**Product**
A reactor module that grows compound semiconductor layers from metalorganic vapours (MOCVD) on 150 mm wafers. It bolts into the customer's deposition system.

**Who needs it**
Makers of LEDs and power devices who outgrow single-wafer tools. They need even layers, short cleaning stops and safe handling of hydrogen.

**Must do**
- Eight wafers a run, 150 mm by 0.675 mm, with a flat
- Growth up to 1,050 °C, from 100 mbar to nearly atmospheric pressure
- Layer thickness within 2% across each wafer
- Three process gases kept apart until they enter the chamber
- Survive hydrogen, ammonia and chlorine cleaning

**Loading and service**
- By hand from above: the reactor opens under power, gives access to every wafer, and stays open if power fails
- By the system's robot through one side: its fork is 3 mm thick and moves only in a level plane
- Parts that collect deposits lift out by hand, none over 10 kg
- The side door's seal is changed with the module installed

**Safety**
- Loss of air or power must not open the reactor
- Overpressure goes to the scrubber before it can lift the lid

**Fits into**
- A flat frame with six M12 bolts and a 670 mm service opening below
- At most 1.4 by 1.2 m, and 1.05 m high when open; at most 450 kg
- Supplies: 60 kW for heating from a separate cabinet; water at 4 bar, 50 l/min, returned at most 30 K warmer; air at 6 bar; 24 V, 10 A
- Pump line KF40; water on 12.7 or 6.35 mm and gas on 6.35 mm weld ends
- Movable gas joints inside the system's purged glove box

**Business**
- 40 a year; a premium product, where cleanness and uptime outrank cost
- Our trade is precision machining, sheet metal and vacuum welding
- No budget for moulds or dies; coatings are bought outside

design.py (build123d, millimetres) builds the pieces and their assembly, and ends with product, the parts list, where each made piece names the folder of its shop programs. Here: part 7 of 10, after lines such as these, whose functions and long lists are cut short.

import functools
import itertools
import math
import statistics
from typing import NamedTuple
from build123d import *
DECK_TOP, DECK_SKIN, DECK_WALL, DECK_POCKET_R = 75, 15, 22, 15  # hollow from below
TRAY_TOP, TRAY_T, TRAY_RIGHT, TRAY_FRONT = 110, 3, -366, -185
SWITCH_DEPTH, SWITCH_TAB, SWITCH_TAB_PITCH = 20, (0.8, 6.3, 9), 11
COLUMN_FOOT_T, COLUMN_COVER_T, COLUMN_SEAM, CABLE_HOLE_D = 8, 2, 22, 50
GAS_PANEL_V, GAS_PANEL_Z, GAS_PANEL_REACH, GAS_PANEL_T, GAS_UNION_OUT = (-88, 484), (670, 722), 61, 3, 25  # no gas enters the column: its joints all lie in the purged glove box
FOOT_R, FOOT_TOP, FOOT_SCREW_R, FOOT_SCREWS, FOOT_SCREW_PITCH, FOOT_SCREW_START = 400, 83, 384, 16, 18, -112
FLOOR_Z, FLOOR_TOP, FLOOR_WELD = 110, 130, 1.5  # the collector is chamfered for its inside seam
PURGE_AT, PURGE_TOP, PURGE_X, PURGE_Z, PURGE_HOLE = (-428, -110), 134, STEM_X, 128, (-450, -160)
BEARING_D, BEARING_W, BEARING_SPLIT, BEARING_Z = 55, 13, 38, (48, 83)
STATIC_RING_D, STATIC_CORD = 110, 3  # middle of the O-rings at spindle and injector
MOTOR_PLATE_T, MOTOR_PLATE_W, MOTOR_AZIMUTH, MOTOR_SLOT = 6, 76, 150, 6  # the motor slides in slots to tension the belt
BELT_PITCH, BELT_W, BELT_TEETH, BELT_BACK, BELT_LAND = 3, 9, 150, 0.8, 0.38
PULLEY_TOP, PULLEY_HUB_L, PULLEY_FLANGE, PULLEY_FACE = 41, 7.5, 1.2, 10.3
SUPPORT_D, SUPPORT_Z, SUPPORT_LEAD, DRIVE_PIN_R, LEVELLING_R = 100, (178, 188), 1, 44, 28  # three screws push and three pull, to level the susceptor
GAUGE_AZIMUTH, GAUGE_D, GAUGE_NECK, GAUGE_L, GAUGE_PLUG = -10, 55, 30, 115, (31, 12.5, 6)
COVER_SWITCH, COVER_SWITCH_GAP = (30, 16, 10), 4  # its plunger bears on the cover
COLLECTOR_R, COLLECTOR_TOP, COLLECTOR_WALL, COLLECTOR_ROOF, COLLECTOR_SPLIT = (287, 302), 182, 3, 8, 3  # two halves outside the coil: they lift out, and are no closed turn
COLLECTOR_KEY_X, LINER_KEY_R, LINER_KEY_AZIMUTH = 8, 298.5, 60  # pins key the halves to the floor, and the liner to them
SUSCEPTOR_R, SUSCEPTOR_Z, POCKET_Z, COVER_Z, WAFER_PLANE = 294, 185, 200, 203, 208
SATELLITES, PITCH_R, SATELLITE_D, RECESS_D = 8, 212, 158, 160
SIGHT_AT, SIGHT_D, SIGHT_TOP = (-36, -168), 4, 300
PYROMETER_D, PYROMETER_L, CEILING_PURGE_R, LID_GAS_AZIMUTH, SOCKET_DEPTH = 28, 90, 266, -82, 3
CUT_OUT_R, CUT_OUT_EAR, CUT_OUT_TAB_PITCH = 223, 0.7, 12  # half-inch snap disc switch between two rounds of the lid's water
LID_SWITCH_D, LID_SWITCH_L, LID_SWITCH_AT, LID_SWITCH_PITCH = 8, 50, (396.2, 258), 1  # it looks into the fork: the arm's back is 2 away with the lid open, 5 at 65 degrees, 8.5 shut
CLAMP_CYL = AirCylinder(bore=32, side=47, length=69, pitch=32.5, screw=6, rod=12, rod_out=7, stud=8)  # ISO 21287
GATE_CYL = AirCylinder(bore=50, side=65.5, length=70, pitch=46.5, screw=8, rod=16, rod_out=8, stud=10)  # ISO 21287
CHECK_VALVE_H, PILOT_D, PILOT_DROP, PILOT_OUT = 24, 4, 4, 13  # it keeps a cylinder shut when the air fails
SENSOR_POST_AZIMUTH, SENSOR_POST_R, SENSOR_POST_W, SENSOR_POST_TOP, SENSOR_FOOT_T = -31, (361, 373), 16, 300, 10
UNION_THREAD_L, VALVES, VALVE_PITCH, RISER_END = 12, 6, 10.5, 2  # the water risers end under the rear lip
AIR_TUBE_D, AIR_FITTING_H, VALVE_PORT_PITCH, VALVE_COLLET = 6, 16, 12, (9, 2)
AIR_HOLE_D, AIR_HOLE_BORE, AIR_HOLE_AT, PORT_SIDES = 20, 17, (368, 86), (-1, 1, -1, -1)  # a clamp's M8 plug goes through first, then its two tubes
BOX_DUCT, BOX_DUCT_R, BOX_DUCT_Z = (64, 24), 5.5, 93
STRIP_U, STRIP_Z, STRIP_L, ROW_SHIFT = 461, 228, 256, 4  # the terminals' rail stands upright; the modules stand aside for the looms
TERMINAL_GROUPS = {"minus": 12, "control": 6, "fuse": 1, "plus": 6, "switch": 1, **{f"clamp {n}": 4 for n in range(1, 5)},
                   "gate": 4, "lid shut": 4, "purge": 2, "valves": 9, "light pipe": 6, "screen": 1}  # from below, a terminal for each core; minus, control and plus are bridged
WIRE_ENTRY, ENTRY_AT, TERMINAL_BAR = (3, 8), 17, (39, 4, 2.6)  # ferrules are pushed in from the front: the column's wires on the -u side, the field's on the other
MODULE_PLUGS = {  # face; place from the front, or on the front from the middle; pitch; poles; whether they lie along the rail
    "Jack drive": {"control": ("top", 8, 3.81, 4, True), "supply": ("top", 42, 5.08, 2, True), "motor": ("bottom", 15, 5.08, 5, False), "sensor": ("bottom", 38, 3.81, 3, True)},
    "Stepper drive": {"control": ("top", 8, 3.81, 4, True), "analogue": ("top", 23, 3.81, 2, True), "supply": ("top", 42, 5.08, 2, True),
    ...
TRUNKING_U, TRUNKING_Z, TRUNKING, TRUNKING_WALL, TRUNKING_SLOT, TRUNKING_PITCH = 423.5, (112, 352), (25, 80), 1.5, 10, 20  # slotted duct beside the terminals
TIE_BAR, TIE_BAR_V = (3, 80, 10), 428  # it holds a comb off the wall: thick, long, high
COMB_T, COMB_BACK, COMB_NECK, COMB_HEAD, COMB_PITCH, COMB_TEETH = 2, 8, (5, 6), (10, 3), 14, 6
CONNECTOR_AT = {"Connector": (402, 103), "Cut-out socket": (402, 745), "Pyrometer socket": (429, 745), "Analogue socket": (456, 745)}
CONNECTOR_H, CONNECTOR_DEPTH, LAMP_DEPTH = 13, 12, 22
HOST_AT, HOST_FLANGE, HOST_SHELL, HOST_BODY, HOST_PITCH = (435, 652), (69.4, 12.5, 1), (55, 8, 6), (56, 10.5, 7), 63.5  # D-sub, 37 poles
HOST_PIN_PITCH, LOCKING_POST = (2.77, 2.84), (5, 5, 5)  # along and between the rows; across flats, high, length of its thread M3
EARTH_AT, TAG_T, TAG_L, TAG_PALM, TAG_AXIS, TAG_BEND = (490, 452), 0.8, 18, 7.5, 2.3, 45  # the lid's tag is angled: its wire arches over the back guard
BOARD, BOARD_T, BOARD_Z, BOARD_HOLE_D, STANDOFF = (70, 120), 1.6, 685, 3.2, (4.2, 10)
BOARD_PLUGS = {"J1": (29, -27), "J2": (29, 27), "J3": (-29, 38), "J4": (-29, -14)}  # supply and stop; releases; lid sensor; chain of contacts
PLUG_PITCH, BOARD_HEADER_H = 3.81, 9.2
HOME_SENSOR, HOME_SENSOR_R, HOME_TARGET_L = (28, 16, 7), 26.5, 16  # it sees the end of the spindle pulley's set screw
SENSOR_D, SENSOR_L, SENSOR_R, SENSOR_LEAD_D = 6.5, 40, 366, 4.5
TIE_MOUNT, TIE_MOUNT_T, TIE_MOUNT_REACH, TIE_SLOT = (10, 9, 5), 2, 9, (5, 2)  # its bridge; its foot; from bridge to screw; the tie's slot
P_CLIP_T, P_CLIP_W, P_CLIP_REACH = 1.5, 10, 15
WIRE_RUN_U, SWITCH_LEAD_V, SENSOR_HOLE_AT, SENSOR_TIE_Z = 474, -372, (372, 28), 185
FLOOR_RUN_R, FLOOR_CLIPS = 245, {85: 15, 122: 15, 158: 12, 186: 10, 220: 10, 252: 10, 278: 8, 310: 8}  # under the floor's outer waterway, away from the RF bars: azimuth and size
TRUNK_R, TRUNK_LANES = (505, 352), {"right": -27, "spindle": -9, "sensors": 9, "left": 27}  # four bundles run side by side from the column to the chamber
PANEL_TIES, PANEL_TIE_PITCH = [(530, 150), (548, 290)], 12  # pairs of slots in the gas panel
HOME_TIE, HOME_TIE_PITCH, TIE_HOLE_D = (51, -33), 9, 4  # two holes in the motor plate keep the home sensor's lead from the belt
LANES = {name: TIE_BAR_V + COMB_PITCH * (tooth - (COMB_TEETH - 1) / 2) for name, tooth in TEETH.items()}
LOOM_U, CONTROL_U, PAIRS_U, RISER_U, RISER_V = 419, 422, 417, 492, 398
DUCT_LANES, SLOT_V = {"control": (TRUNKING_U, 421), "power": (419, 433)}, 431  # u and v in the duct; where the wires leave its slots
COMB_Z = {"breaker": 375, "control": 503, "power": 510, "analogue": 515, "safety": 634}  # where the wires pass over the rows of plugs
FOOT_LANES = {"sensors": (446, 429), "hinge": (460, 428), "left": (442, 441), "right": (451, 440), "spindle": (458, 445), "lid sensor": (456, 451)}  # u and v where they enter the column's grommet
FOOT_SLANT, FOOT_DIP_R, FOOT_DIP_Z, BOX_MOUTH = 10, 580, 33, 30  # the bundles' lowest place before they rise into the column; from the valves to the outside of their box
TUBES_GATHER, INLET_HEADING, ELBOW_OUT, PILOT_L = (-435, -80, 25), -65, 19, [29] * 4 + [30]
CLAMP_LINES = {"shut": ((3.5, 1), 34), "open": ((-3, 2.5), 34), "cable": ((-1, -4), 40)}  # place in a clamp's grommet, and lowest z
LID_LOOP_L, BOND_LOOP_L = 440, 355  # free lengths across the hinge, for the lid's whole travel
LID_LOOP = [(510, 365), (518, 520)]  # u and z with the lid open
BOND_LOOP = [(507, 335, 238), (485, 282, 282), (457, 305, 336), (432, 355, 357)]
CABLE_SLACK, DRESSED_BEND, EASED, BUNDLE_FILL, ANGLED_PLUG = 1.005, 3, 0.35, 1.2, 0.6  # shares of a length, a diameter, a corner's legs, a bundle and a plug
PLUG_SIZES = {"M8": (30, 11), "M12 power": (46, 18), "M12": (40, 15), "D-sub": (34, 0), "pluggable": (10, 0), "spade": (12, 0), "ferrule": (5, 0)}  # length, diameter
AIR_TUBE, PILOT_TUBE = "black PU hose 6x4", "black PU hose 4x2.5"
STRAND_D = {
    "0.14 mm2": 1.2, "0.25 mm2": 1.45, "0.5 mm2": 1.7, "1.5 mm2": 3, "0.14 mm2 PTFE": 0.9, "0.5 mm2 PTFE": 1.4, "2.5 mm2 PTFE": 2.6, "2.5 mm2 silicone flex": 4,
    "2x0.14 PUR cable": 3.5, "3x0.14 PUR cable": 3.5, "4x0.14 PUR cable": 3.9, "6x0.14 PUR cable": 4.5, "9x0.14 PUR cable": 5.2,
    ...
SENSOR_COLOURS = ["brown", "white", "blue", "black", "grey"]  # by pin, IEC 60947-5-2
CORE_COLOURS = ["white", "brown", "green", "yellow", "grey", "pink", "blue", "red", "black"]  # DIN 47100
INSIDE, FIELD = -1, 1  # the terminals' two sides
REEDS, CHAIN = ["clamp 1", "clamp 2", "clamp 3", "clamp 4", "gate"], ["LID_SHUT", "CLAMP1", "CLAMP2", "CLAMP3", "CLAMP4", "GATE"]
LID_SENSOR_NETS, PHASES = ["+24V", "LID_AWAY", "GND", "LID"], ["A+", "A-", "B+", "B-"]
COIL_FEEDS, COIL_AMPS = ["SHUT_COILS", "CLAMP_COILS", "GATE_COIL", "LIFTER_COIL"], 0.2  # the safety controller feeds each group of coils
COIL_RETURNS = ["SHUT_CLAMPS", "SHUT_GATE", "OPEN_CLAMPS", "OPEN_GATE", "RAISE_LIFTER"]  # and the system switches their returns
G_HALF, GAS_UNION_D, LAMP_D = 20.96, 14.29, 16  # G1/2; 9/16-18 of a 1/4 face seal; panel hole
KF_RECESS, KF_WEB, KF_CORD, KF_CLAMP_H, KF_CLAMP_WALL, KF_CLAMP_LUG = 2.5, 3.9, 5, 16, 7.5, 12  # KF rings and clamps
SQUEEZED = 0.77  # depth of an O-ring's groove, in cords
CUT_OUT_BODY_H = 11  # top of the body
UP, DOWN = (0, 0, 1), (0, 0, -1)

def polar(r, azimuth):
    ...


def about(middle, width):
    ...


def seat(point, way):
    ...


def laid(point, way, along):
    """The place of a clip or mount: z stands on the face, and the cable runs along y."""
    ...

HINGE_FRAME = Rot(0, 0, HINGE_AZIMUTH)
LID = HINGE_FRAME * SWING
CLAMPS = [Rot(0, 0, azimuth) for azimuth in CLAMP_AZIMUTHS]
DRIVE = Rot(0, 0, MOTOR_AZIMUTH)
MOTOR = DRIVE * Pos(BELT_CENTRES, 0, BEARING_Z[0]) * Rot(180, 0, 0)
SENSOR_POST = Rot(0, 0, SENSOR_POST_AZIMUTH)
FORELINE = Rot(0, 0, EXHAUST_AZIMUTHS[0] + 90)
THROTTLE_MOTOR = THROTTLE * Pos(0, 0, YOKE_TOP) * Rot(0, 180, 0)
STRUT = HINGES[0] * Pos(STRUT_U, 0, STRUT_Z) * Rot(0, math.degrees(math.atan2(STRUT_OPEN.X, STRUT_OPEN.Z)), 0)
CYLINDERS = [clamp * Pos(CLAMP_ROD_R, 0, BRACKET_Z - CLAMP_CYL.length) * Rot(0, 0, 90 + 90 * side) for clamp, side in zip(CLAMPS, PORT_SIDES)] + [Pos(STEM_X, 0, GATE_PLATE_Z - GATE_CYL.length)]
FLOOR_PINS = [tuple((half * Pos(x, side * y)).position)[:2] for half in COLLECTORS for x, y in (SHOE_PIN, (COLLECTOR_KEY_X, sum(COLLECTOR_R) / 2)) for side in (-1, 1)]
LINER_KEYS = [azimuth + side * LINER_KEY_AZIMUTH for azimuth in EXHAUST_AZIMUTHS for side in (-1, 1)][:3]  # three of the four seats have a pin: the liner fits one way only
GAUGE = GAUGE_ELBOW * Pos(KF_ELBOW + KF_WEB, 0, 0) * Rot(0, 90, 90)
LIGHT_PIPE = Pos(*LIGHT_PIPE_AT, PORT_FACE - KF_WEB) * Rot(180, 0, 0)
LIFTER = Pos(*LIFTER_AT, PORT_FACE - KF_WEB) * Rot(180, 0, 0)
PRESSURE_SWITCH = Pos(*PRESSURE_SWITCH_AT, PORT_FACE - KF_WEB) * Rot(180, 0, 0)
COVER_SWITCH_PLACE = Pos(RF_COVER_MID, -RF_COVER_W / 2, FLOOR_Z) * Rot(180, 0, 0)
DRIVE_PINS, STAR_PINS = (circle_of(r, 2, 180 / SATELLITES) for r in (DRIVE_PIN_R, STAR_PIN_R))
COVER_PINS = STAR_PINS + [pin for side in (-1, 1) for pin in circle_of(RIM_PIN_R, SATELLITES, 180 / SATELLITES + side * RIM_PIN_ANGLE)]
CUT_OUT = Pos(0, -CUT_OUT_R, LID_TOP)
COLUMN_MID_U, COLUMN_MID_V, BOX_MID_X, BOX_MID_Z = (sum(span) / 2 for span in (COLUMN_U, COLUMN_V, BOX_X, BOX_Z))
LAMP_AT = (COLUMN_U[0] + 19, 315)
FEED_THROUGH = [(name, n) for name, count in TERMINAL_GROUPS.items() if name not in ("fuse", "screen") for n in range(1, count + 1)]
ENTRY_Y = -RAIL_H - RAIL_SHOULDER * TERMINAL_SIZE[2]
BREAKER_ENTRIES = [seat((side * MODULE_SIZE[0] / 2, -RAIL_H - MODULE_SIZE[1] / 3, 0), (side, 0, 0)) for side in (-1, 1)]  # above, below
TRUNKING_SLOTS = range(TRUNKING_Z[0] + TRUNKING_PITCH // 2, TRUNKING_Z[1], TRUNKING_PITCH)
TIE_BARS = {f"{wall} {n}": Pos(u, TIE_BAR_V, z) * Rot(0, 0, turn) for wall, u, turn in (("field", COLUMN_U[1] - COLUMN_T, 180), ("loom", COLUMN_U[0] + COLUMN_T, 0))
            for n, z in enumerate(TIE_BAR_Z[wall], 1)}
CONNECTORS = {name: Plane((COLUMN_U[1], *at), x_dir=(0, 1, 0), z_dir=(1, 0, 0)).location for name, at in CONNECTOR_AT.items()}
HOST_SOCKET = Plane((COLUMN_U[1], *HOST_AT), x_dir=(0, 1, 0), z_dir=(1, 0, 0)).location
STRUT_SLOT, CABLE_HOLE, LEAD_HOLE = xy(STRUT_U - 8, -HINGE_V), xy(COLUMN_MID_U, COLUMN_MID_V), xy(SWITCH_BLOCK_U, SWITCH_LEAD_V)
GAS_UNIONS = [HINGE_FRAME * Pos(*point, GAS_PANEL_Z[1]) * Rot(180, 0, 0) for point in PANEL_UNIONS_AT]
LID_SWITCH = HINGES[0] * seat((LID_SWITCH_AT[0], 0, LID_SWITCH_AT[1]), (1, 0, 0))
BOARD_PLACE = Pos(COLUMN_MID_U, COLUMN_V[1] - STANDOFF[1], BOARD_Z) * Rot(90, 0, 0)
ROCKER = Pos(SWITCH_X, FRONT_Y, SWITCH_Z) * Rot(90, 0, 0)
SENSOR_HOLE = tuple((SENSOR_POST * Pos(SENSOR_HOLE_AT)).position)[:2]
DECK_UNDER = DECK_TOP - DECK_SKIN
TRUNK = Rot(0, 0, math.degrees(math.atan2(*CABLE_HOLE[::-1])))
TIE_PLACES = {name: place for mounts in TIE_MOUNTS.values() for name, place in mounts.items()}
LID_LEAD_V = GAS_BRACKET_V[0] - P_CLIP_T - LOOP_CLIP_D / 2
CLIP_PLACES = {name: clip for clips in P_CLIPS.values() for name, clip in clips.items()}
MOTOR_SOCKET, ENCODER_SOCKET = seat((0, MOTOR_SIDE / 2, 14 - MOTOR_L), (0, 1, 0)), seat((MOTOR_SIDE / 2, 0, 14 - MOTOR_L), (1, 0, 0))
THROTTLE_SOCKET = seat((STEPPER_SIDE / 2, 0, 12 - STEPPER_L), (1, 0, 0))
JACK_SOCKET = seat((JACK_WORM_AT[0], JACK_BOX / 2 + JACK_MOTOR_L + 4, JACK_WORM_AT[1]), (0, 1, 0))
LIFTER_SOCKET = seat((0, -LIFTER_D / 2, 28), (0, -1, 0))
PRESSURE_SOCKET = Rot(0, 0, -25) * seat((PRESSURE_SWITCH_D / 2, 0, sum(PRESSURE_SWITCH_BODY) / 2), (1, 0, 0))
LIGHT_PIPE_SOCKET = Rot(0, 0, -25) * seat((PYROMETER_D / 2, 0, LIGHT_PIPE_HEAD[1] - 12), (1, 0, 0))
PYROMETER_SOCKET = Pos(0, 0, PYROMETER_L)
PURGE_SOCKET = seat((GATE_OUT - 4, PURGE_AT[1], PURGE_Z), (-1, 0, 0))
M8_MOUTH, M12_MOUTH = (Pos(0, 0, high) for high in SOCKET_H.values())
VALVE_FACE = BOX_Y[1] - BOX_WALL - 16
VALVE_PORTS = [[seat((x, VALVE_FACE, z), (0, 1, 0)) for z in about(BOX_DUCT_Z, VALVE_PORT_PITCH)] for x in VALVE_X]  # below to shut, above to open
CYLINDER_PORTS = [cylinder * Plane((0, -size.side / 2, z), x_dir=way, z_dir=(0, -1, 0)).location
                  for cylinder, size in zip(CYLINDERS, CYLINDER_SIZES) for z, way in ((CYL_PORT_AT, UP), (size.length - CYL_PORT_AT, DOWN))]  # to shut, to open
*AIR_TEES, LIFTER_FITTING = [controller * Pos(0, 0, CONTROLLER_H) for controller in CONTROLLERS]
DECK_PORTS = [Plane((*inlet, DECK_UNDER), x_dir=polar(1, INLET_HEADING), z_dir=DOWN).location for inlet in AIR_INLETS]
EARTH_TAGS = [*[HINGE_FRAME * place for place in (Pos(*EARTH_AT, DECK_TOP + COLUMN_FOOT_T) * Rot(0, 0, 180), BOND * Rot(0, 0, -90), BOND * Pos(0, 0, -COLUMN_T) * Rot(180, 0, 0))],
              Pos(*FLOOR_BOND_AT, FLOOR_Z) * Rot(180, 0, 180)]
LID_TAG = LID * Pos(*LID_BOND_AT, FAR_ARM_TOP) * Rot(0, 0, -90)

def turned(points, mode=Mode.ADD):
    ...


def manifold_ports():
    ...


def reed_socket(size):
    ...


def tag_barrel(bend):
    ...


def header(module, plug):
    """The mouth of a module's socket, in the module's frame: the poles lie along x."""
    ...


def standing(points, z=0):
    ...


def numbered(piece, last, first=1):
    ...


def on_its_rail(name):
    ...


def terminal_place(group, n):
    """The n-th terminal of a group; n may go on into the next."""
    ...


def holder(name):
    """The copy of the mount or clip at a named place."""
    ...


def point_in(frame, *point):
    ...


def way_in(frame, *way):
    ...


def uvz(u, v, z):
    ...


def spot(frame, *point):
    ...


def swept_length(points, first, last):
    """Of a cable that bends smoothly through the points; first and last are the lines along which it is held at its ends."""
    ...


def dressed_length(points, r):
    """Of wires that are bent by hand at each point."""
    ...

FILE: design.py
class Harness:
    """In its runs, names are ends and holds, and points are where the fitter leads it. lane is its place along the column's combs, aside that across its tie mounts."""

    def __init__(self, name, after, lane=None, aside=0):
        self.name, self.after, self.lane, self.aside = name, after, lane, aside
        self.ends, self.holds, self.runs, self.wires, self.cables = {}, {}, [], [], []
        self.stations, self.ties, self.strands = {}, {}, []

    def end(self, name, on, by, place, turned=None, **more):
        """z of the place is the way out, x the row of pins; turned is the way the cable leaves an angled plug."""
        out = Vector(way_in(place, *UP))
        long, d = next((size for kind, size in PLUG_SIZES.items() if by.startswith(kind)), (0, 0))
        self.ends[name] = {"on": on, "by": by, "at": list(place.position), "out": list(out), **({"exit": list(turned)} if turned else {"row": way_in(place, 1, 0, 0)}), **more}
        self.stations[name] = (place.position + out * ANGLED_PLUG * long + Vector(turned) * d / 2, Vector(turned)) if turned else (place.position + out * long, out)
        return name

    def fitting(self, name, on, place, height=AIR_FITTING_H, **more):
        return self.end(name, on, "fitting", place * Pos(0, 0, height), **more)

    def terminals(self, group, side, *numbers, name=None):
        """Ferrules in a group of terminals, or in some of them; the numbers may run on into the next group."""
        numbers = numbers or range(1, TERMINAL_GROUPS[group] + 1)
        entry = Plane((side * ENTRY_AT, ENTRY_Y, 0), x_dir=UP, z_dir=(0, -1, 0)).location
        on = "Fuse terminal-1" if group == "fuse" else f"Terminal-{FEED_THROUGH.index((group, 1)) + statistics.median_low(numbers)}"
        return self.end(name or group, on, "ferrule", terminal_place(group, statistics.mean(numbers)) * entry,
                        pins={str(n): point_in(terminal_place(group, n) * entry, 0, 0, 0) for n in numbers})

    def plug(self, name, module, socket, **more):
        _, _, pitch, poles, _ = MODULE_PLUGS[module][socket]
        return self.end(name, f"{module}-1", f"pluggable {pitch} {poles}", on_its_rail(module) * header(module, socket), keyed="coding pegs", **more)

    def board_plug(self, reference):
        self.ends[reference] = {"board": "Interlock board-1", "ref": reference}
        self.stations[reference] = spot(HINGE_FRAME * BOARD_PLACE, *BOARD_PLUGS[reference], BOARD_T + BOARD_HEADER_H + PLUG_SIZES["pluggable"][0]), Vector(way_in(HINGE_FRAME, 0, -1, 0))
        return reference

    def ring(self, name, on, copy, barrel):
        return self.end(name, on, "ring M5", barrel * Plane((0, TAG_L, TAG_AXIS), x_dir=UP, z_dir=(0, 1, 0)).location, drawn=copy)

    def tag(self, name, on, n):
        return self.ring(name, on, f"Earth tag-{n}", EARTH_TAGS[n - 1])

    def strip(self, name, point, along, **more):
        self.ends[name], self.stations[name] = {"by": "strip", "at": list(point), "along": list(along), **more}, (point, Vector(along))
        return name

    def fork(self, name, point, along=UP, **more):
        point, along = Vector(point), Vector(along).normalized()
        self.holds[name], self.stations[name] = {**more, "at": list(point), "along": list(along)}, (point, along)
        return name

    def tie(self, name, on, place):
        self.ties[name] = on, place
        return name

    def run(self, *via, **more):
        """Clips, tie mounts and combs are called by the names of their places. A number gives the length that a joint's travel needs."""
        for name in [each for each in via if isinstance(each, str)]:
            if name in CLIP_PLACES:
                place, d = CLIP_PLACES[name]
                self.fork(name, spot(place, 0, 0, d / 2 + P_CLIP_T), way_in(place, 0, 1, 0), by=holder(name))
            elif name in TIE_PLACES:
                self.tie(name, holder(name), TIE_PLACES[name] * Pos(self.aside, 0, TIE_MOUNT[2]))
            elif name in TIE_BARS:
                bar = Pos(0, self.lane - TIE_BAR_V) * TIE_BARS[name]
                self.tie(name, f"Tie comb-{list(TIE_BARS).index(name) + 1}", HINGE_FRAME * bar * laid((TIE_BAR[0] + COMB_T, 0, 0), (1, 0, 0), UP))
        self.runs.append((via, more))

    def dress(self, *via, **more):
        self.run(*via, dressed=True, **more)

    def over(self, end, z):
        return Vector(*tuple(self.stations[end][0])[:2], z)

    def comb(self, via, z, *ends, **more):
        """Dressed wires pass over a row of plugs, and drop to each."""
        *forks, last = [self.over(end, z) for end in ends]
        for end, point in zip(ends, forks):
            self.dress(*via, self.fork(f"over {end}", point, last - point), end, **more)
            via = [f"over {end}"]
        self.dress(*via, last, ends[-1], **more)

    def ducted(self, via, lane, *ends):
        """From the terminals through the nearest slots into the duct, and up to the first comb."""
        for end in ends:
            z = min(TRUNKING_SLOTS, key=lambda slot: abs(slot - self.stations[end][0].Z))
            outside, inside = uvz(STRIP_U - ENTRY_AT, SLOT_V, z), uvz(*lane, z)
            bend = [outside + (point - outside) * EASED for point in (inside, self.stations[end][0])]
            if via:
                self.dress(self.fork(f"slot {z}", inside), *bend, end)
            via += [each for each in ([f"slot {z}"] if via else [end, *[point + DOWN for point in bend[::-1]], inside + (0, 0, TRUNKING_SLOT - 1)]) if each not in via[-1:]]
        self.run(*via, self.fork("duct", uvz(*lane, TRUNKING_Z[1])), **{"in": "Wiring duct-1"})
        self.run("duct", "loom 1")

    def wire(self, net, a, b, colour="blue", amps=0.05, size="0.25 mm2"):
        self.wires.append([net, a, b, f"{size} {colour}", amps])
        self.strands.append((a.split(".")[0], b.split(".")[0], STRAND_D[size]))

    def cable(self, kind, unit, far, nets=(), amps=0.05, first=1):
        """nets go by the unit's pins; at the far end the cores take the pins from first on. amps: one for all, or by net."""
        nets = nets if isinstance(nets, dict) else dict(enumerate(nets, 1))
        by_pin = max(nets, default=0) <= len(SENSOR_COLOURS) and not self.ends[unit]["by"].startswith(("ferrule", "pluggable"))
        colours = [SENSOR_COLOURS[pin - 1] for pin in nets] if by_pin else CORE_COLOURS
        cores = [[net, str(pin), str(first + k), "screen" if net == "screen" else colours[k], amps.get(net, 0.02) if isinstance(amps, dict) else amps]
                 for k, (pin, net) in enumerate(nets.items())]
        self.cables.append({"kind": kind, "d": STRAND_D[kind], "from": unit, "to": far, **({"cores": cores} if cores else {})})
        self.strands.append((unit, far, STRAND_D[kind]))

    def way(self, a, b, before=None):
        """The ends and holds that lie between two ends."""
        pairs = [pair for via, _ in self.runs for pair in itertools.pairwise(each for each in via if isinstance(each, str))]
        onward = [other for pair in pairs if a in pair for other in pair if other not in (a, before)]
        return [a] if a == b else next(([a, *rest] for other in onward if (rest := self.way(other, b, a))), [])

    def cut(self, via, dressed, ways):
        """A run with its free lengths."""
        stops, listed = [k for k, each in enumerate(via) if isinstance(each, str)], [via[0]]
        for i, j in itertools.pairwise(stops):
            (start, first), (stop, last) = self.stations[via[i]], self.stations[via[j]]
            given = isinstance(via[i + 1], int)
            points = [start, *map(Vector, via[i + 1 + given:j]), stop]
            r = DRESSED_BEND * max(d for way, d in ways if via[i] in way and via[j] in way)
            length = via[i + 1] if given else dressed_length(points, r) if dressed else swept_length(points, first, last)
            listed += [round(length), *map(list, points[1:-1]), via[j]]
        return listed

    def made_up(self):
        ways = [(self.way(a, b), d) for a, b, d in self.strands]
        for name, (on, place) in self.ties.items():
            tied = [d for way, d in ways if name in way]
            self.fork(name, spot(place, 0, 0, math.hypot(*tied) * (BUNDLE_FILL if len(tied) > 1 else 1) / 2), way_in(place, 0, 1, 0), tie=on)
        runs = [{"via": self.cut(via, "dressed" in more or "in" in more, ways), **more} for via, more in self.runs]
        return {"name": self.name, "after": self.after, "ends": self.ends, "holds": self.holds, "runs": runs, "wires": self.wires, "cables": self.cables}


def socket_cups(harness, name, socket, pitch, aside=0):
    return harness.end(name, f"{socket}-1", "solder", HINGE_FRAME * CONNECTORS[socket] * Pos(0, aside, -CONNECTOR_DEPTH) * Rot(180, 0, 0), pitch=pitch)


def power_harness():
    h = Harness("Power", "Column head-1", LANES["power"])
    drives = {"jack": ("Jack drive", 6.3), "stepper": ("Stepper drive", 2.8), "pressure": ("Pressure controller", 1.5)}
    (v, z), lane = CONNECTOR_AT["Connector"], h.lane
    line, load = (h.end(name, "Breaker-1", "ferrule", on_its_rail("Breaker") * entry) for name, entry in zip(("line", "load"), BREAKER_ENTRIES))
    h.dress(socket_cups(h, "supply", "Connector", 3.5), h.fork("inlet", uvz(480, v, z), way_in(HINGE_FRAME, 1, 0, 0)))
    h.dress("inlet", uvz(EARTH_AT[0], 420, 86), h.tag("earth", "Column foot-1", 1))
    h.dress("inlet", uvz(LOOM_U, v, z), uvz(*DUCT_LANES["power"], z), lowest := f"slot {TRUNKING_SLOTS[0]}", cover="sleeve")
    h.ducted([lowest], DUCT_LANES["power"], h.terminals("minus", INSIDE, 2, 3, 4, 5), h.terminals("fuse", INSIDE), h.terminals("plus", INSIDE, 1, 2, 3, 4), h.terminals("switch", INSIDE))
    h.comb(["duct"], COMB_Z["breaker"], load)
    h.comb(["loom 1", "loom 2", uvz(LOOM_U, lane, COMB_Z["power"])], COMB_Z["power"], line, *[h.plug(name, module, "supply") for name, (module, _) in drives.items()])
    for net, a, b, colour, amps in [
        ("SUPPLY", "supply.1", "line.1", "brown", 9), ("GND", "supply.3", "minus.2", "blue", 9), ("PE", "supply.5", "earth.1", "green-yellow", 0),
        ("BREAKER", "load.1", "switch.1", "red", 9), ("+24V_POWER", "plus.1", "fuse.1", "red", 1.2),
        *[row for n, (name, (_, amps)) in enumerate(drives.items(), 2) for row in (("+24V_POWER", f"plus.{n}", f"{name}.1", "red", amps), ("GND", f"minus.{n + 1}", f"{name}.2", "black", amps))],
    ]:
        h.wire(net, a, b, colour, amps, "1.5 mm2")
    return h


def fuse_link():
    h = Harness("Fuse link", "Column head-1")
    ends = h.terminals("fuse", FIELD), h.terminals("control", FIELD, 1)
    h.dress(ends[0], *[point + out * 10 for point, out in map(h.stations.get, ends)], ends[1])
    h.wire("+24V_IN", "fuse.1", "control.1", "red", 1.2, "0.5 mm2")
    return h


def control_harness():
    """Safety circuits go from the terminals to each plug in a sheath of their own, so that the board's channel cannot touch the controller's."""
    h = Harness("Control", "Column head-1", LANES["control"])
    lane, top, across = h.lane, COMB_Z["safety"], way_in(HINGE_FRAME, 1, 0, 0)
    heights = {name: BOARD_Z + z for name, (_, z) in BOARD_PLUGS.items()}
    left, right = (COLUMN_MID_U + BOARD_PLUGS[name][0] for name in ("J4", "J1"))
    pairs = {"clamps 1 and 2": REEDS[:2], "clamps 3 and 4": REEDS[2:4], "gate and lid": REEDS[4:]}
    h.ducted([], DUCT_LANES["control"], h.terminals("minus", INSIDE, *range(6, 19), name="supply"),  # the upper seven minus terminals, and the six behind the fuse
             *[h.terminals(groups[0], INSIDE, *range(1, 9), name=name) for name, groups in pairs.items()],
             h.terminals("purge", INSIDE, *range(1, 12), name="valves"), h.terminals("light pipe", INSIDE, 1, 2, 3, 4))
    h.dress("loom 1", "loom 2", h.fork("to drives", uvz(CONTROL_U, lane, COMB_Z["control"])), "loom 3",
            h.fork("to safety", uvz(CONTROL_U, lane, top)), h.fork("to J4", uvz(PAIRS_U, lane, heights["J4"])), "loom 4")
    h.run("loom 4", uvz(PAIRS_U, 424, heights["J3"] + 1), h.board_plug("J3"))
    h.dress("to J4", uvz(left, COLUMN_MID_V, heights["J4"]), h.board_plug("J4"))
    lamp = h.end("lamp", "Pilot lamp-1", "ferrule", HINGE_FRAME * Plane((LAMP_AT[0] + LAMP_D / 2, 398, LAMP_AT[1]), x_dir=UP, z_dir=(1, 0, 0)).location, pitch=4)
    h.run("duct", uvz(440, 406, 384), uvz(468, 396, 355), uvz(463, 396, 320), lamp, cover="sleeve")  # a loop lets the cover be held off
    h.comb(["to drives"], COMB_Z["control"], h.plug("jack", "Jack drive", "control"), h.plug("stepper", "Stepper drive", "control"), h.plug("pressure", "Pressure controller", "control"))
    h.dress("to safety", h.fork("to host", uvz(448, lane, top), across), h.fork("to riser", uvz(460, lane, top), across),
            uvz(RISER_U, RISER_V, top + 4), uvz(RISER_U, RISER_V, 668), "field 6", h.fork("to cut-out", uvz(right, lane, heights["J2"])),
            h.fork("to pyrometer", uvz(right, CONNECTOR_AT["Pyrometer socket"][0], heights["J2"])), h.board_plug("J2"))
    h.comb(["to host"], top, *[h.plug(name, "Safety controller", name) for name in ("system", "switches", "checks", "outputs")])
    coils = h.plug("coils", "Safety outputs", "outputs")
    h.run("to riser", h.fork("to coils", h.over(coils, top), way_in(HINGE_FRAME, 0, 1, 0)))
    h.dress("to coils", coils)
    h.dress("to coils", uvz(right, 453, top), uvz(right, 453, heights["J1"]), h.board_plug("J1"))
    h.dress("to cut-out", uvz(right, *CONNECTOR_AT["Cut-out socket"]), socket_cups(h, "cut-out", "Cut-out socket", 3))
    h.dress("to pyrometer", uvz(right, *CONNECTOR_AT["Pyrometer socket"]) + DOWN, socket_cups(h, "pyrometer", "Pyrometer socket", 3, -1.5))

    loads = [("outputs", 2, 0.45), ("coils", 2, 0.35), ("J1", 2, 0.4), ("pyrometer", 3, 0.05), ("lamp", 2, 0.02), ("light pipe", 2, 0.05)]  # pin for GND, amps
    for n, (unit, pin, amps) in enumerate(loads):
        plus, minus = TERMINAL_GROUPS["minus"] + 1 + n, TERMINAL_GROUPS["minus"] - n
        if unit in ("outputs", "coils"):
            h.cable("2x0.14 PUR cable", "supply", unit, {plus: "+24V_IN", minus: "GND"}, amps)
        else:
            h.wire("+24V_IN", f"supply.{plus}", f"{unit}.1", "red", amps)
            h.wire("GND", f"supply.{minus}", f"{unit}.{pin}", "black", amps)
    for k, (name, groups) in enumerate(pairs.items()):
        nets = dict(enumerate([net for group in groups for net in reed_nets(group)], 1))
        shut, opened = ({n: net for n, net in nets.items() if (net in CHAIN) == in_chain} for in_chain in (True, False))
        for plug, cores in (("J4", shut), ("switches", opened | ({6: LID_SENSOR_NETS[1]} if "gate" in groups else {}))):
            h.cable(f"{len(cores)}x0.14 PUR cable", name, plug, cores, first=4 * k + 1)
    h.cable("3x0.14 PUR cable", "gate and lid", "J3", {4 + n: LID_SENSOR_NETS[n - 1] for n in (1, 4, 3)})
    h.cable("2x0.14 PUR cable", "light pipe", "checks", {3: "LIMIT_TEST", 4: "LIMIT"}, first=5)
    h.cable("2x0.14 PUR cable", "valves", "outputs", {3: COIL_FEEDS[0], 2: "PURGE_COIL"}, COIL_AMPS, first=5)
    h.cable("3x0.14 PUR cable", "valves", "coils", dict(enumerate(COIL_FEEDS[1:], 4)), COIL_AMPS, first=3)
    for net, a, b in [
        ("SEAL", "J4.15", "cut-out.1"), ("RELEASE", "J4.16", "cut-out.2"), ("JACK_SAFE", "J1.5", "checks.1"), ("STEPPER_SAFE", "J1.6", "checks.2"),
        ("RF_A", "J2.1", "checks.3"), ("RF_B", "J2.2", "checks.4"), ("VENTED_TEST", "pressure.1", "checks.7"), ("VENTED", "pressure.2", "checks.8"),
        ("JACK_RELEASE", "outputs.3", "jack.1"), ("SPINDLE_RELEASE", "outputs.4", "stepper.1"), ("GAS_A", "coils.6", "J2.4"),
    ]:
        h.wire(net, a, b)

    host = [  # the system's socket, from pin 1 on
        ("+24V", "J1.3"), ("STOP", "J1.4"), ("GATE", "J4.11"), ("WATER", "J4.12"), ("WATER", "J4.13"), ("SEAL", "J4.14"), ("GAS_B", "J2.3"),
        *[(net, f"system.{n}") for n, net in enumerate(("STOP_TEST", "STOP_2", "RESET", "HOLD_TO_RUN", "PURGED", "DOCKED", "RF_RELEASE", "UNCLAMPED", "GATE_IS_OPEN", "LIFTER_IS_UP"), 1)],
        *[(net, f"jack.{n}") for n, net in enumerate(("RAISE_LID", "LOWER_LID", "LID_IS_OPEN"), 2)],
        *[(net, f"stepper.{n}") for n, net in enumerate(("TURN", "INDEX", "AT_POCKET"), 2)],
    ]
    returns = dict(enumerate(COIL_RETURNS, len(COIL_FEEDS) + 3)) | {1: "PURGE"}  # the system switches these to its GND, the last pin
    last = len(host) + len(returns) + 1
    cups = HINGE_FRAME * HOST_SOCKET * Pos(0, 0, -HOST_BODY[2]) * Rot(180, 0, 0)
    pins = [point_in(cups, HOST_PIN_PITCH[0] * (k - (count - 1) / 2), y) for count, y in zip((19, 18), about(0, HOST_PIN_PITCH[1])) for k in range(count)]
    h.dress("to host", uvz(460, lane, top), uvz(485, *HOST_AT), h.end("host", "Host socket-1", "solder", cups, pins={str(n): pin for n, pin in enumerate(pins[:last], 1)}))
    for n, (net, pin) in enumerate(host, 1):
        h.wire(net, f"host.{n}", pin, "orange", 0.1)
    h.cable("6x0.14 PUR cable", "valves", "host", returns, COIL_AMPS, first=len(host) + 1)
    h.wire("GND", f"host.{last}", "supply.6", "black", 0.4)
    return h


def analogue_harness():
    """Twisted pairs, in the corner that lies furthest from the drives' supply."""
    h = Harness("Analogue", "Column head-1", LANES["analogue"])
    lane, (v, z), near = h.lane, CONNECTOR_AT["Analogue socket"], CONNECTOR_AT["Pyrometer socket"][0]
    pipe = h.terminals("light pipe", INSIDE, 5, 6)
    low = h.stations[pipe][0].Z
    h.dress(pipe, uvz(STRIP_U - ENTRY_AT, lane, low), uvz(PAIRS_U, lane, low), "loom 1", "loom 2", h.fork("to drives", uvz(PAIRS_U, lane, COMB_Z["analogue"])), "loom 3", "loom 4")
    h.run("loom 4", uvz(432, lane + 6, z - 8), h.fork("to pyrometer", uvz(456, near, z), way_in(HINGE_FRAME, 1, 2, 0)), socket_cups(h, "system", "Analogue socket", 1.2))
    h.dress("to pyrometer", socket_cups(h, "pyrometer", "Pyrometer socket", 3, 1.5), cover="twisted")
    h.comb(["to drives", uvz(465, lane, COMB_Z["analogue"])], COMB_Z["analogue"],
           h.plug("stepper", "Stepper drive", "analogue"), h.plug("pressure", "Pressure controller", "analogue"))
    h.cable("2x0.14 twisted pair cable", pipe, "system", {5: "PIPE+", 6: "PIPE-"}, 0.02)
    for n, (net, colour) in enumerate((("PYROMETER+", "white"), ("PYROMETER-", "violet")), 1):
        h.wire(net, f"pyrometer.{2 * n}", f"system.{2 + n}", colour, 0.02, "0.14 mm2")
    h.cable("2x0.14 twisted pair cable", "stepper", "system", ["SPEED+", "SPEED-"], 0.02, first=5)
    h.cable("4x0.14 twisted pair cable", "pressure", "system", ["SET_PRESSURE+", "SET_PRESSURE-", "PRESSURE+", "PRESSURE-"], 0.02, first=7)
    return h


def in_grommet(name):
    """Bundles pass the column's foot aslant, toward the combs."""
    u, v = FOOT_LANES[name]
    return uvz(u + FOOT_SLANT, v - 1, DECK_TOP + 2 * COLUMN_FOOT_T), uvz(u, v, DECK_UNDER)


def through_foot(name, trunk=None):
    """From the lowest comb to the first tie mount under the deck."""
    return ["field 1", *in_grommet(name), spot(TRUNK, FOOT_DIP_R, 0.6 * TRUNK_LANES[trunk or name], FOOT_DIP_Z), f"{trunk or name} 1"]


def reed_nets(group):
    """The switch for shut lies on pins 1 and 4, in the board's chain; that for open on 2 and 3."""
    k = REEDS.index(group)
    return [CHAIN[k], f"{CHAIN[k + 1]}_TEST", f"{CHAIN[k + 1]}_OPEN", CHAIN[k + 1]]


def up_to_clamp(k, tie, line):
    """From a tie in the deck through a clamp's grommet."""
    (r, t), low = CLAMP_LINES[line]
    hole = spot(CLAMPS[k], AIR_HOLE_AT[0] + r, PORT_SIDES[k] * (AIR_HOLE_AT[1] + t), 0)
    toward = (Vector(*tuple(TIE_PLACES[tie].position)[:2]) - hole).normalized()
    return [tie, hole + toward * (DECK_UNDER - low) + (0, 0, low), hole + (0, 0, DECK_UNDER), hole + (0, 0, FOOT_TOP)]


def clamp_cable(h, n, bar, tie):
    group = h.terminals(f"clamp {n}", FIELD)
    reeds = h.end(f"cylinder {n}", f"Cylinder body-{n}", "M8 4", CYLINDERS[n - 1] * reed_socket(CLAMP_CYL) * M8_MOUTH)
    h.run(bar, group)
    h.run(*up_to_clamp(n - 1, tie, "cable"), reeds)
    h.cable("4x0.14 PUR cable", reeds, group, reed_nets(group))


def hinge_harness():
    """It carries the heavy currents along the hinge, apart from the signals."""
    h = Harness("Hinge side", "Column head-1", LANES["hinge"])
    tabs = ROCKER * Plane((-SWITCH_TAB_PITCH / 2, 0, -SWITCH_DEPTH - 1), x_dir=(0, 1, 0), z_dir=DOWN).location
    h.run("field 3", "field 2", "field 1", *in_grommet("hinge"), uvz(WIRE_RUN_U - 4, 385, FOOT_DIP_Z), "hinge 1", "hinge 2", "hinge 3", "hinge 4", "rocker tie",
          h.strip("rocker jacket", spot(TIE_PLACES["rocker tie"], 0, 40, 8.5), way_in(TIE_PLACES["rocker tie"], 0, 1, 0)), h.end("rocker", "Rocker switch-1", "spade 6.3", tabs, pitch=SWITCH_TAB_PITCH))
    h.run("field 1", h.terminals("plus", FIELD, 6, 7))  # the last plus terminal, and the switch's beside it
    h.cable("2x1.5 PUR cable", "rocker jacket", "plus", ["+24V_POWER", "BREAKER"], 9, first=6)
    for n, net in enumerate(("+24V_POWER", "BREAKER"), 1):
        h.wire(net, f"rocker jacket.{n}", f"rocker.{n}", SENSOR_COLOURS[n - 1], 9, "1.5 mm2")

    h.run("hinge 3", "jack tie", h.end("jack", "Jack case-1", "M12 power 5", STRUT * JACK_SOCKET * M12_MOUTH, way_in(STRUT, 1, 0, 0)))  # it leaves toward the trunnions' axis
    h.run("field 3", h.plug("drive", "Jack drive", "motor", fitted_in_place=True))
    h.cable("5x1.5 flex PUR cable", "jack", "drive", ["JACK+", "JACK_OUT", "JACK-", "JACK_IN", "JACK_ENDS"], {"JACK+": 6.3, "JACK-": 6.3})

    h.run("hinge 4", uvz(428, -348, 42), (*LEAD_HOLE, DECK_UNDER), (*LEAD_HOLE, DECK_TOP), "hinge post", uvz(436, -382, 232),
          h.end("lid switch", "Lid switch-1", "M8 4", LID_SWITCH * Pos(0, 0, LID_SWITCH_L), way_in(HINGE_FRAME, 0, 1, 0), fitted_in_place=True))  # a plug with screw terminals
    h.run("field 3", uvz(458, 436, 345), h.plug("open", "Jack drive", "sensor", fitted_in_place=True))
    h.cable("3x0.14 PUR cable", "lid switch", "open", {1: "LID_OPEN+", 3: "LID_OPEN-", 4: "LID_OPEN"})
    return h


def spindle_harness():
    h = Harness("Spindle", "Column head-1", LANES["spindle"])
    under = BEARING_Z[0] - MOTOR_PLATE_T
    h.run("field 3", "field 2", "field 1", h.fork("to bolt", uvz(476, 445, 106), way_in(HINGE_FRAME, 1, 0, 2)), *through_foot("spindle")[1:], "spindle 2", (125, 245, 62), (66, 230, 98),
          "spindle clip", (-25, 118, 95), h.end("motor", "Motor case-1", "M12 5", MOTOR * MOTOR_SOCKET * M12_MOUTH, way_in(DRIVE, -1, 0, 0)))
    h.run("field 3", uvz(486, 448, 335), h.plug("drive", "Stepper drive", "motor", fitted_in_place=True))
    h.cable("4x0.5 screened PTFE cable", "motor", "drive", [f"SPINDLE_{phase}" for phase in PHASES] + ["screen"], {f"SPINDLE_{phase}": 2.8 for phase in PHASES})

    h.run("spindle clip", (-8, 100, 50), h.tie("motor plate", "Motor plate-1", DRIVE * laid((*HOME_TIE, under), DOWN, (0, 1, 0))),
          h.end("home sensor", "Home sensor-1", "lead", DRIVE * seat((HOME_TIE[0], -HOME_SENSOR[1] / 2, under - HOME_SENSOR[2] / 2), (0, -1, 0))))
    h.run("field 3", uvz(489, 459, 350), h.plug("home", "Stepper drive", "sensor", fitted_in_place=True))
    h.cable("3x0.14 PTFE cable", "home sensor", "home", {1: "HOME+", 3: "HOME-", 4: "HOME"})

    h.run("to bolt", uvz(495, 446, 124), h.tag("column", "Column side-1", 3))
    h.run("spindle 2", (185, 250, 62), h.tag("floor", "Floor-1", 4))
    h.wire("PE", "column.1", "floor.1", "green-yellow", 0, "2.5 mm2 PTFE")
    return h

def chamber_harness():
    """It goes round under the floor, on the side away from the RF bars. Screens end in their plugs' shells, and on the modules' last poles."""
    h = Harness("Chamber", "@RF cover", LANES["sensors"])
    h.run(*[f"field {n}" for n in range(1, 6)])
    h.run(*through_foot("sensors"), "sensors 2", (115, 252, 62), "floor 1", cover="ties")
    h.run(*[f"floor {n}" for n in range(1, len(FLOOR_CLIPS) + 1)])
    h.run("field 5", uvz(476, 393, 540), uvz(450, 393, 561), h.plug("safety", "Safety controller", "chamber", fitted_in_place=True))

    h.run("sensors 2", (100, 252, 42), h.end("pressure switch", "Pressure switch-1", "M12 4", PRESSURE_SWITCH * PRESSURE_SOCKET * M12_MOUTH))
    h.cable("4x0.14 PTFE cable", "pressure switch", "safety", ["ROOM_TEST", "OVER_MINUS_10", "UNDER_10", "UNDER_50"])
    h.run("floor 3", h.end("lifter", "Lifter case-1", "M8 4", LIFTER * LIFTER_SOCKET * M8_MOUTH, UP, keyed="pins here, sockets on the throttle's motor"))
    h.cable("4x0.14 PTFE cable", "lifter", "safety", ["DOWN_TEST", "UP_TEST", "LIFTER_UP", "LIFTER_DOWN"], first=5)
    h.run("floor 8", (232, -125, 100), h.end("cover switch", "Cover switch-1", "lead",
                                            COVER_SWITCH_PLACE * seat((COVER_SWITCH[0] / 2, COVER_SWITCH_GAP + COVER_SWITCH[1] - 4, COVER_SWITCH[2] - 3), (1, 0, 0))))
    h.cable("2x0.25 PTFE cable", "cover switch", "safety", ["COVER_TEST", "COVER_ON"], first=9)

    channels = ["ENCODER+", "ENCODER-", "CLOCK+", "CLOCK-", "DATA_1+", "DATA_1-", "DATA_2+", "DATA_2-"]
    h.run("floor 2", h.end("encoder", "Motor case-1", "M12 8", MOTOR * ENCODER_SOCKET * M12_MOUTH, way_in(DRIVE, 0, -1, 0)))
    h.run("field 5", h.strip("encoder jacket", uvz(492, h.lane + 2, 520), UP))
    h.dress("encoder jacket", uvz(492, h.lane + 2, 535), uvz(460, 400, 547), h.plug("position", "Safety controller", "encoder", fitted_in_place=True))
    h.cable("8x0.14 screened PTFE cable", "encoder", "encoder jacket", channels)
    for n, (net, colour) in enumerate(zip(channels, CORE_COLOURS), 1):
        h.wire(net, f"encoder jacket.{n}", f"position.{n}", colour, size="0.14 mm2 PTFE")

    h.run("floor 3", (-216, 48, 101), (-172, 6, 98), h.end("throttle", "Throttle motor case-1", "M8 4", THROTTLE_MOTOR * THROTTLE_SOCKET * M8_MOUTH, way_in(FORELINE, 0, -1, 0),
                                                          keyed="sockets here, pins on the lifter"))
    h.run("field 3", h.plug("flap", "Pressure controller", "motor", fitted_in_place=True))
    h.cable("4x0.25 screened PTFE cable", "throttle", "flap", [f"THROTTLE_{phase}" for phase in PHASES], 1.3)
    h.run("floor 6", (45, -228, 96), (88, -198, 66), h.end("gauge", "Gauge head-1", "D-sub 9", GAUGE * Pos(0, 0, GAUGE_L)))
    h.run("field 3", h.plug("pressure", "Pressure controller", "sensor", fitted_in_place=True))
    h.cable("4x0.14 screened PTFE cable", "gauge", "pressure", {1: "GAUGE", 4: "GAUGE+", 8: "GAUGE_RETURN", 9: "GAUGE-"})

    h.run("floor 8", (176, -162, 82), h.end("pipe", "Light pipe-1", "M12 8", LIGHT_PIPE * LIGHT_PIPE_SOCKET * M12_MOUTH, UP))
    h.run("field 3", h.terminals("light pipe", FIELD, *range(1, 8)))  # the seventh is the earth terminal
    h.cable("6x0.14 screened PTFE cable", "pipe", "light pipe", {1: "+24V_IN", 2: "GND", 3: "LIMIT_TEST", 4: "LIMIT", 5: "PIPE+", 6: "PIPE-", 8: "screen"})
    return h


def right_harness():
    h = Harness("Right side", "@sensor post", LANES["right"], -2)
    h.run(*through_foot("right"), "right 2", "right 3")
    clamp_cable(h, 2, "field 1", "right 3")
    clamp_cable(h, 3, "field 1", "right 1")
    return h


def lid_sensor_lead():
    """It is threaded from the post through the deck, and shares the right side's tie mounts."""
    h = Harness("Lid sensor", "@sensor post", LANES["lid sensor"], 3)
    lead = SENSOR_POST_TOP - SENSOR_L
    h.run(h.terminals("lid shut", FIELD), uvz(482, 438, 262), uvz(491, 452, 240), "field 2", "field 1", uvz(484, 452, 118), *through_foot("lid sensor", "right")[1:], "right 2", "right 3", "right 4",
          (338, -145, 42), *[(*SENSOR_HOLE, z) for z in (DECK_UNDER, DECK_TOP, FOOT_TOP + SENSOR_FOOT_T)], "sensor post", spot(SENSOR_POST, SENSOR_R, 25, lead - 20),
          h.end("sensor", "Lid sensor-1", "lead", SENSOR_POST * seat((SENSOR_R, SENSOR_D / 2, lead), (0, 1, 0))))
    h.cable("4x0.14 PUR cable", "sensor", "lid shut", LID_SENSOR_NETS)
    return h


def left_harness():
    h = Harness("Left side", "@gate", LANES["left"])
    h.run("field 3", "field 2", "field 1")
    h.run(*through_foot("left"), *[f"left {n}" for n in range(2, 6)], h.fork("to valves", (-336, -15, 50), (0, 1, 0)), cover="ties")
    h.run("to valves", "left 6")
    h.run("to valves", (-352, -63, 42), "valve tie")
    clamp_cable(h, 1, "field 1", "left 6")
    clamp_cable(h, 4, "field 2", "left 3")

    h.run("field 2", h.terminals("gate", FIELD))
    h.run("valve tie", (-428, -98, 44), h.end("gate cylinder", "Gate cylinder body-1", "M8 4", CYLINDERS[4] * reed_socket(GATE_CYL) * M8_MOUTH))
    h.cable("4x0.14 PUR cable", "gate cylinder", "gate", reed_nets("gate"))
    h.run("field 3", h.terminals("valves", FIELD))
    h.run("valve tie", (-450, -112, 55), (BOX_MID_X, -170, BOX_DUCT_Z), h.end("valve terminal", "Valve terminal-1", "lead", seat((BOX_MID_X, VALVE_FACE + VALVE_COLLET[1], BOX_DUCT_Z), (0, 1, 0))))
    h.cable("9x0.14 PUR cable", "valve terminal", "valves", COIL_FEEDS + COIL_RETURNS, COIL_AMPS)
    h.run("field 2", h.terminals("purge", FIELD))
    h.run("valve tie", (-446, -125, 60), (PURGE_HOLE[0] - 3.5, PURGE_HOLE[1], TRAY_TOP - 2),
          h.end("purge valve", "Purge valve-1", "M8 3", PURGE_SOCKET * M8_MOUTH, (0, -1, 0), after="Purge fitting-1"))
    h.cable("2x0.14 PUR cable", "purge valve", "purge", {3: "PURGE", 1: "PURGE_COIL"}, 0.1)
    return h


def lid_harness():
    """It is plugged at the column's top, so that the lid comes off with it."""
    h = Harness("Lid", "Nut M5-7")
    top = GAS_PANEL_Z[1] + GAS_PANEL_T
    ties = [h.tie(f"panel {n}", "Gas panel-1", HINGE_FRAME * laid((*at, top), UP, (0, 1, 0))) for n, at in enumerate(PANEL_TIES, 1)]
    h.run("lid 1", "lid 2", spot(LID, 196, -200, 296), "lid 3", spot(LID, 300, -88, 298), "lid clip", LID_LOOP_L, *[uvz(u, LID_LEAD_V, z) for u, z in LID_LOOP], "panel clip",
          uvz(503, -40, top + 22), uvz(510, 60, top + 14), *ties)
    head = LID * Pos(*SIGHT_AT, SIGHT_TOP + KF_WEB) * PYROMETER_SOCKET * M12_MOUTH
    h.run("lid 1", spot(LID, -62, -278, 330), spot(LID, -46, -238, 402), h.end("pyrometer", "Pyrometer-1", "M12 4", head, way_in(LID, 0, -1, 0)))
    h.run("lid 1", spot(LID, -58, -268, 300), h.strip("cut-out jacket", spot(LID, -25, -240, 312), way_in(LID, *polar(1, 30)), body="lid"),
          h.end("cut-out", "Cut-out tabs-1", "spade 6.3", LID * CUT_OUT * Pos(0, 0, CUT_OUT_BODY_H + 2), pitch=CUT_OUT_TAB_PITCH))
    for name, code in (("Pyrometer socket", "A-coded"), ("Cut-out socket", "B-coded")):
        v, z = CONNECTOR_AT[name]
        h.run(ties[-1], uvz(588, v - 32, z - 2), h.end(name.lower(), f"{name}-1", "M12 4", HINGE_FRAME * CONNECTORS[name] * Pos(0, 0, CONNECTOR_H), keyed=code))
    h.cable("4x0.25 screened flex PTFE cable", "pyrometer", "pyrometer socket", ["+24V_IN", "PYROMETER+", "GND", "PYROMETER-"])
    h.cable("2x0.5 flex PTFE cable", "cut-out jacket", "cut-out socket", ["SEAL", "RELEASE"])
    for n, net in enumerate(("SEAL", "RELEASE"), 1):
        h.wire(net, f"cut-out jacket.{n}", f"cut-out.{n}", SENSOR_COLOURS[n - 1], size="0.5 mm2 PTFE")
    return h


def lid_earth():
    h = Harness("Lid earth", "Nut M5-7")
    h.run(h.tag("column", "Column side-1", 2), "bond tie", BOND_LOOP_L, *[uvz(*point) for point in BOND_LOOP],
          h.ring("lid", "Hinge arm-1", "Angled earth tag-1", LID_TAG * tag_barrel(TAG_BEND)))
    h.wire("PE", "column.1", "lid.1", "green-yellow", 0, "2.5 mm2 silicone flex")
    return h


def from_valve(port):
    """Out of the valve box, and down under the tray to the first tie."""
    outside = spot(port, 0, 0, BOX_MOUTH)
    return outside, (outside + TUBES_GATHER) / 2, "air 1"


def air_harness():
    """The tubes lie on the base plate, round the back of the chamber; each is cut square and pushed in once it is threaded."""
    h = Harness("Air", "@gate")
    h.run("air 1", (-350, -82, 33), (-322, -35, 32), *[f"air {n}" for n in range(2, 10)], cover="ties")
    h.run("air 1", (-352, -98, 28), "air 10")
    for k, valve, tie in ((0, 5, "air 10"), (1, 2, "air 7"), (2, 3, "air 5"), (3, 4, "air 3")):
        for line, port, far in zip(("shut", "open"), VALVE_PORTS[valve], cylinder_fittings(k)):
            ends = h.fitting(f"{line} {k + 1}", "Valve terminal-1", port, VALVE_COLLET[1]), h.fitting(f"clamp {k + 1} {line}", *far)
            h.run(ends[0], *from_valve(port))
            h.run(*up_to_clamp(k, tie, line), ends[1])
            h.cable(AIR_TUBE, *ends)
    h.run(h.fitting("raise", "Valve terminal-1", VALVE_PORTS[0][1], VALVE_COLLET[1]), *from_valve(VALVE_PORTS[0][1]))
    h.run("air 1", (-330, -80, 42), (-292, -24, 57), h.fitting("lifter", "Air fitting-2", LIFTER_FITTING))
    h.cable(AIR_TUBE, "raise", "lifter")
    for n, (name, port) in enumerate(zip(("air", "nitrogen"), DECK_PORTS), 2):
        h.run("air 9", h.fitting(name, f"Elbow fitting-{n}", port * seat((0, 0, AIR_FITTING_H), (-1, 0, 0)), ELBOW_OUT))
    h.run("air 1", (-420, -120, 34), (-405, -147, 39), (-394, -170, 43), h.fitting("manifold", "Air fitting-3", manifold_ports()[0]))
    h.cable(AIR_TUBE, "air", "manifold")
    h.run("air 1", (-442, -132, 66), (PURGE_HOLE[0] + 2.5, PURGE_HOLE[1], TRAY_TOP - 2), (-446, -156, 160), (-437, -132, 177),
          h.fitting("purge", "Purge fitting-1", Pos(*PURGE_AT, PURGE_TOP), after="Purge fitting-1"))
    h.cable(AIR_TUBE, "nitrogen", "purge")
    return h


def cylinder_fittings(k):
    """The one that shuts and the one that opens: copy, place and height."""
    return (f"Check valve-{k + 1}", CYLINDER_PORTS[2 * k], CHECK_VALVE_H), (f"Air tee-{k + 1}", AIR_TEES[k], AIR_FITTING_H)


def single_tube(name, kind, start, stop, *points):
    h = Harness(name, "@gate")
    h.run(h.fitting("from", *start), *points, h.fitting("to", *stop))
    h.cable(kind, "from", "to")
    return h


def single_tubes():
    (inlet, _), gate = VALVE_PORTS[:2]
    return [
        single_tube("Valve supply", AIR_TUBE, ("Air fitting-4", manifold_ports()[1]), ("Valve terminal-1", inlet, VALVE_COLLET[1]), (-471, -126, 65), spot(inlet, 0, 0, 2 * BOX_MOUTH + 4)),
        *[single_tube(f"Gate {line}", AIR_TUBE, ("Valve terminal-1", port, VALVE_COLLET[1]), far, spot(port, 0, 0, 2 * BOX_MOUTH))
          for line, port, far in zip(("shut", "open"), gate, cylinder_fittings(len(CLAMPS)))],
        *[single_tube(f"Pilot {k + 1}", PILOT_TUBE, *[(copy, place * seat((0, 0, high - PILOT_DROP), (1, 0, 0)), PILOT_OUT) for copy, place, high in cylinder_fittings(k)], length)
          for k, length in enumerate(PILOT_L)],
    ]


if __name__ == "__main__":
    ACROSS, OVER = Rot(-90, 0, 0), Rot(180, 0, 0)
    pin_sets = [standing(DRIVE_PINS, SUPPORT_Z[1]), standing(COVER_PINS, COVER_Z), standing(FLOOR_PINS, FLOOR_TOP),
                standing([polar(LINER_KEY_R, azimuth) for azimuth in LINER_KEYS], COLLECTOR_TOP)]
    pin_places = [place for each in pin_sets for place in each]
    pin_names = iter(numbered("Centre pin", len(pin_places)))
    drive_pins, cover_pins, floor_pins, liner_pins = ([next(pin_names) for _ in each] for each in pin_sets)
    cylinder_names = [*zip(numbered("Cylinder body", 4), numbered("Cylinder rod", 4)), ("Gate cylinder body-1", "Gate cylinder rod-1")]
    AT_GATE = SATELLITES // 2 + 1  # the pocket that faces the gate
    hook_names = ["Front hook-1", *numbered("Clamp hook", 3)]
    coil_names = ["Coil-1", "Outer coil-1"]
    bracket_names = ["Front bracket-1", *numbered("Clamp bracket", 3)]
    belt_z = PULLEY_TOP - PULLEY_HUB_L - PULLEY_FLANGE - (PULLEY_FACE + BELT_W) / 2
    ring_sink = (SQUEEZED - 0.5) * STATIC_CORD
    terminal_places = [terminal_place(*each) for each in FEED_THROUGH]
    gas_inlets = [union * Pos(0, 0, SOCKET_DEPTH - UNION_THREAD_L) * OVER for union in GAS_UNIONS]
    inlet_stubs = numbered("Gas stub", 10 + len(GAS_UNIONS), 11)
    board = HINGE_FRAME * BOARD_PLACE
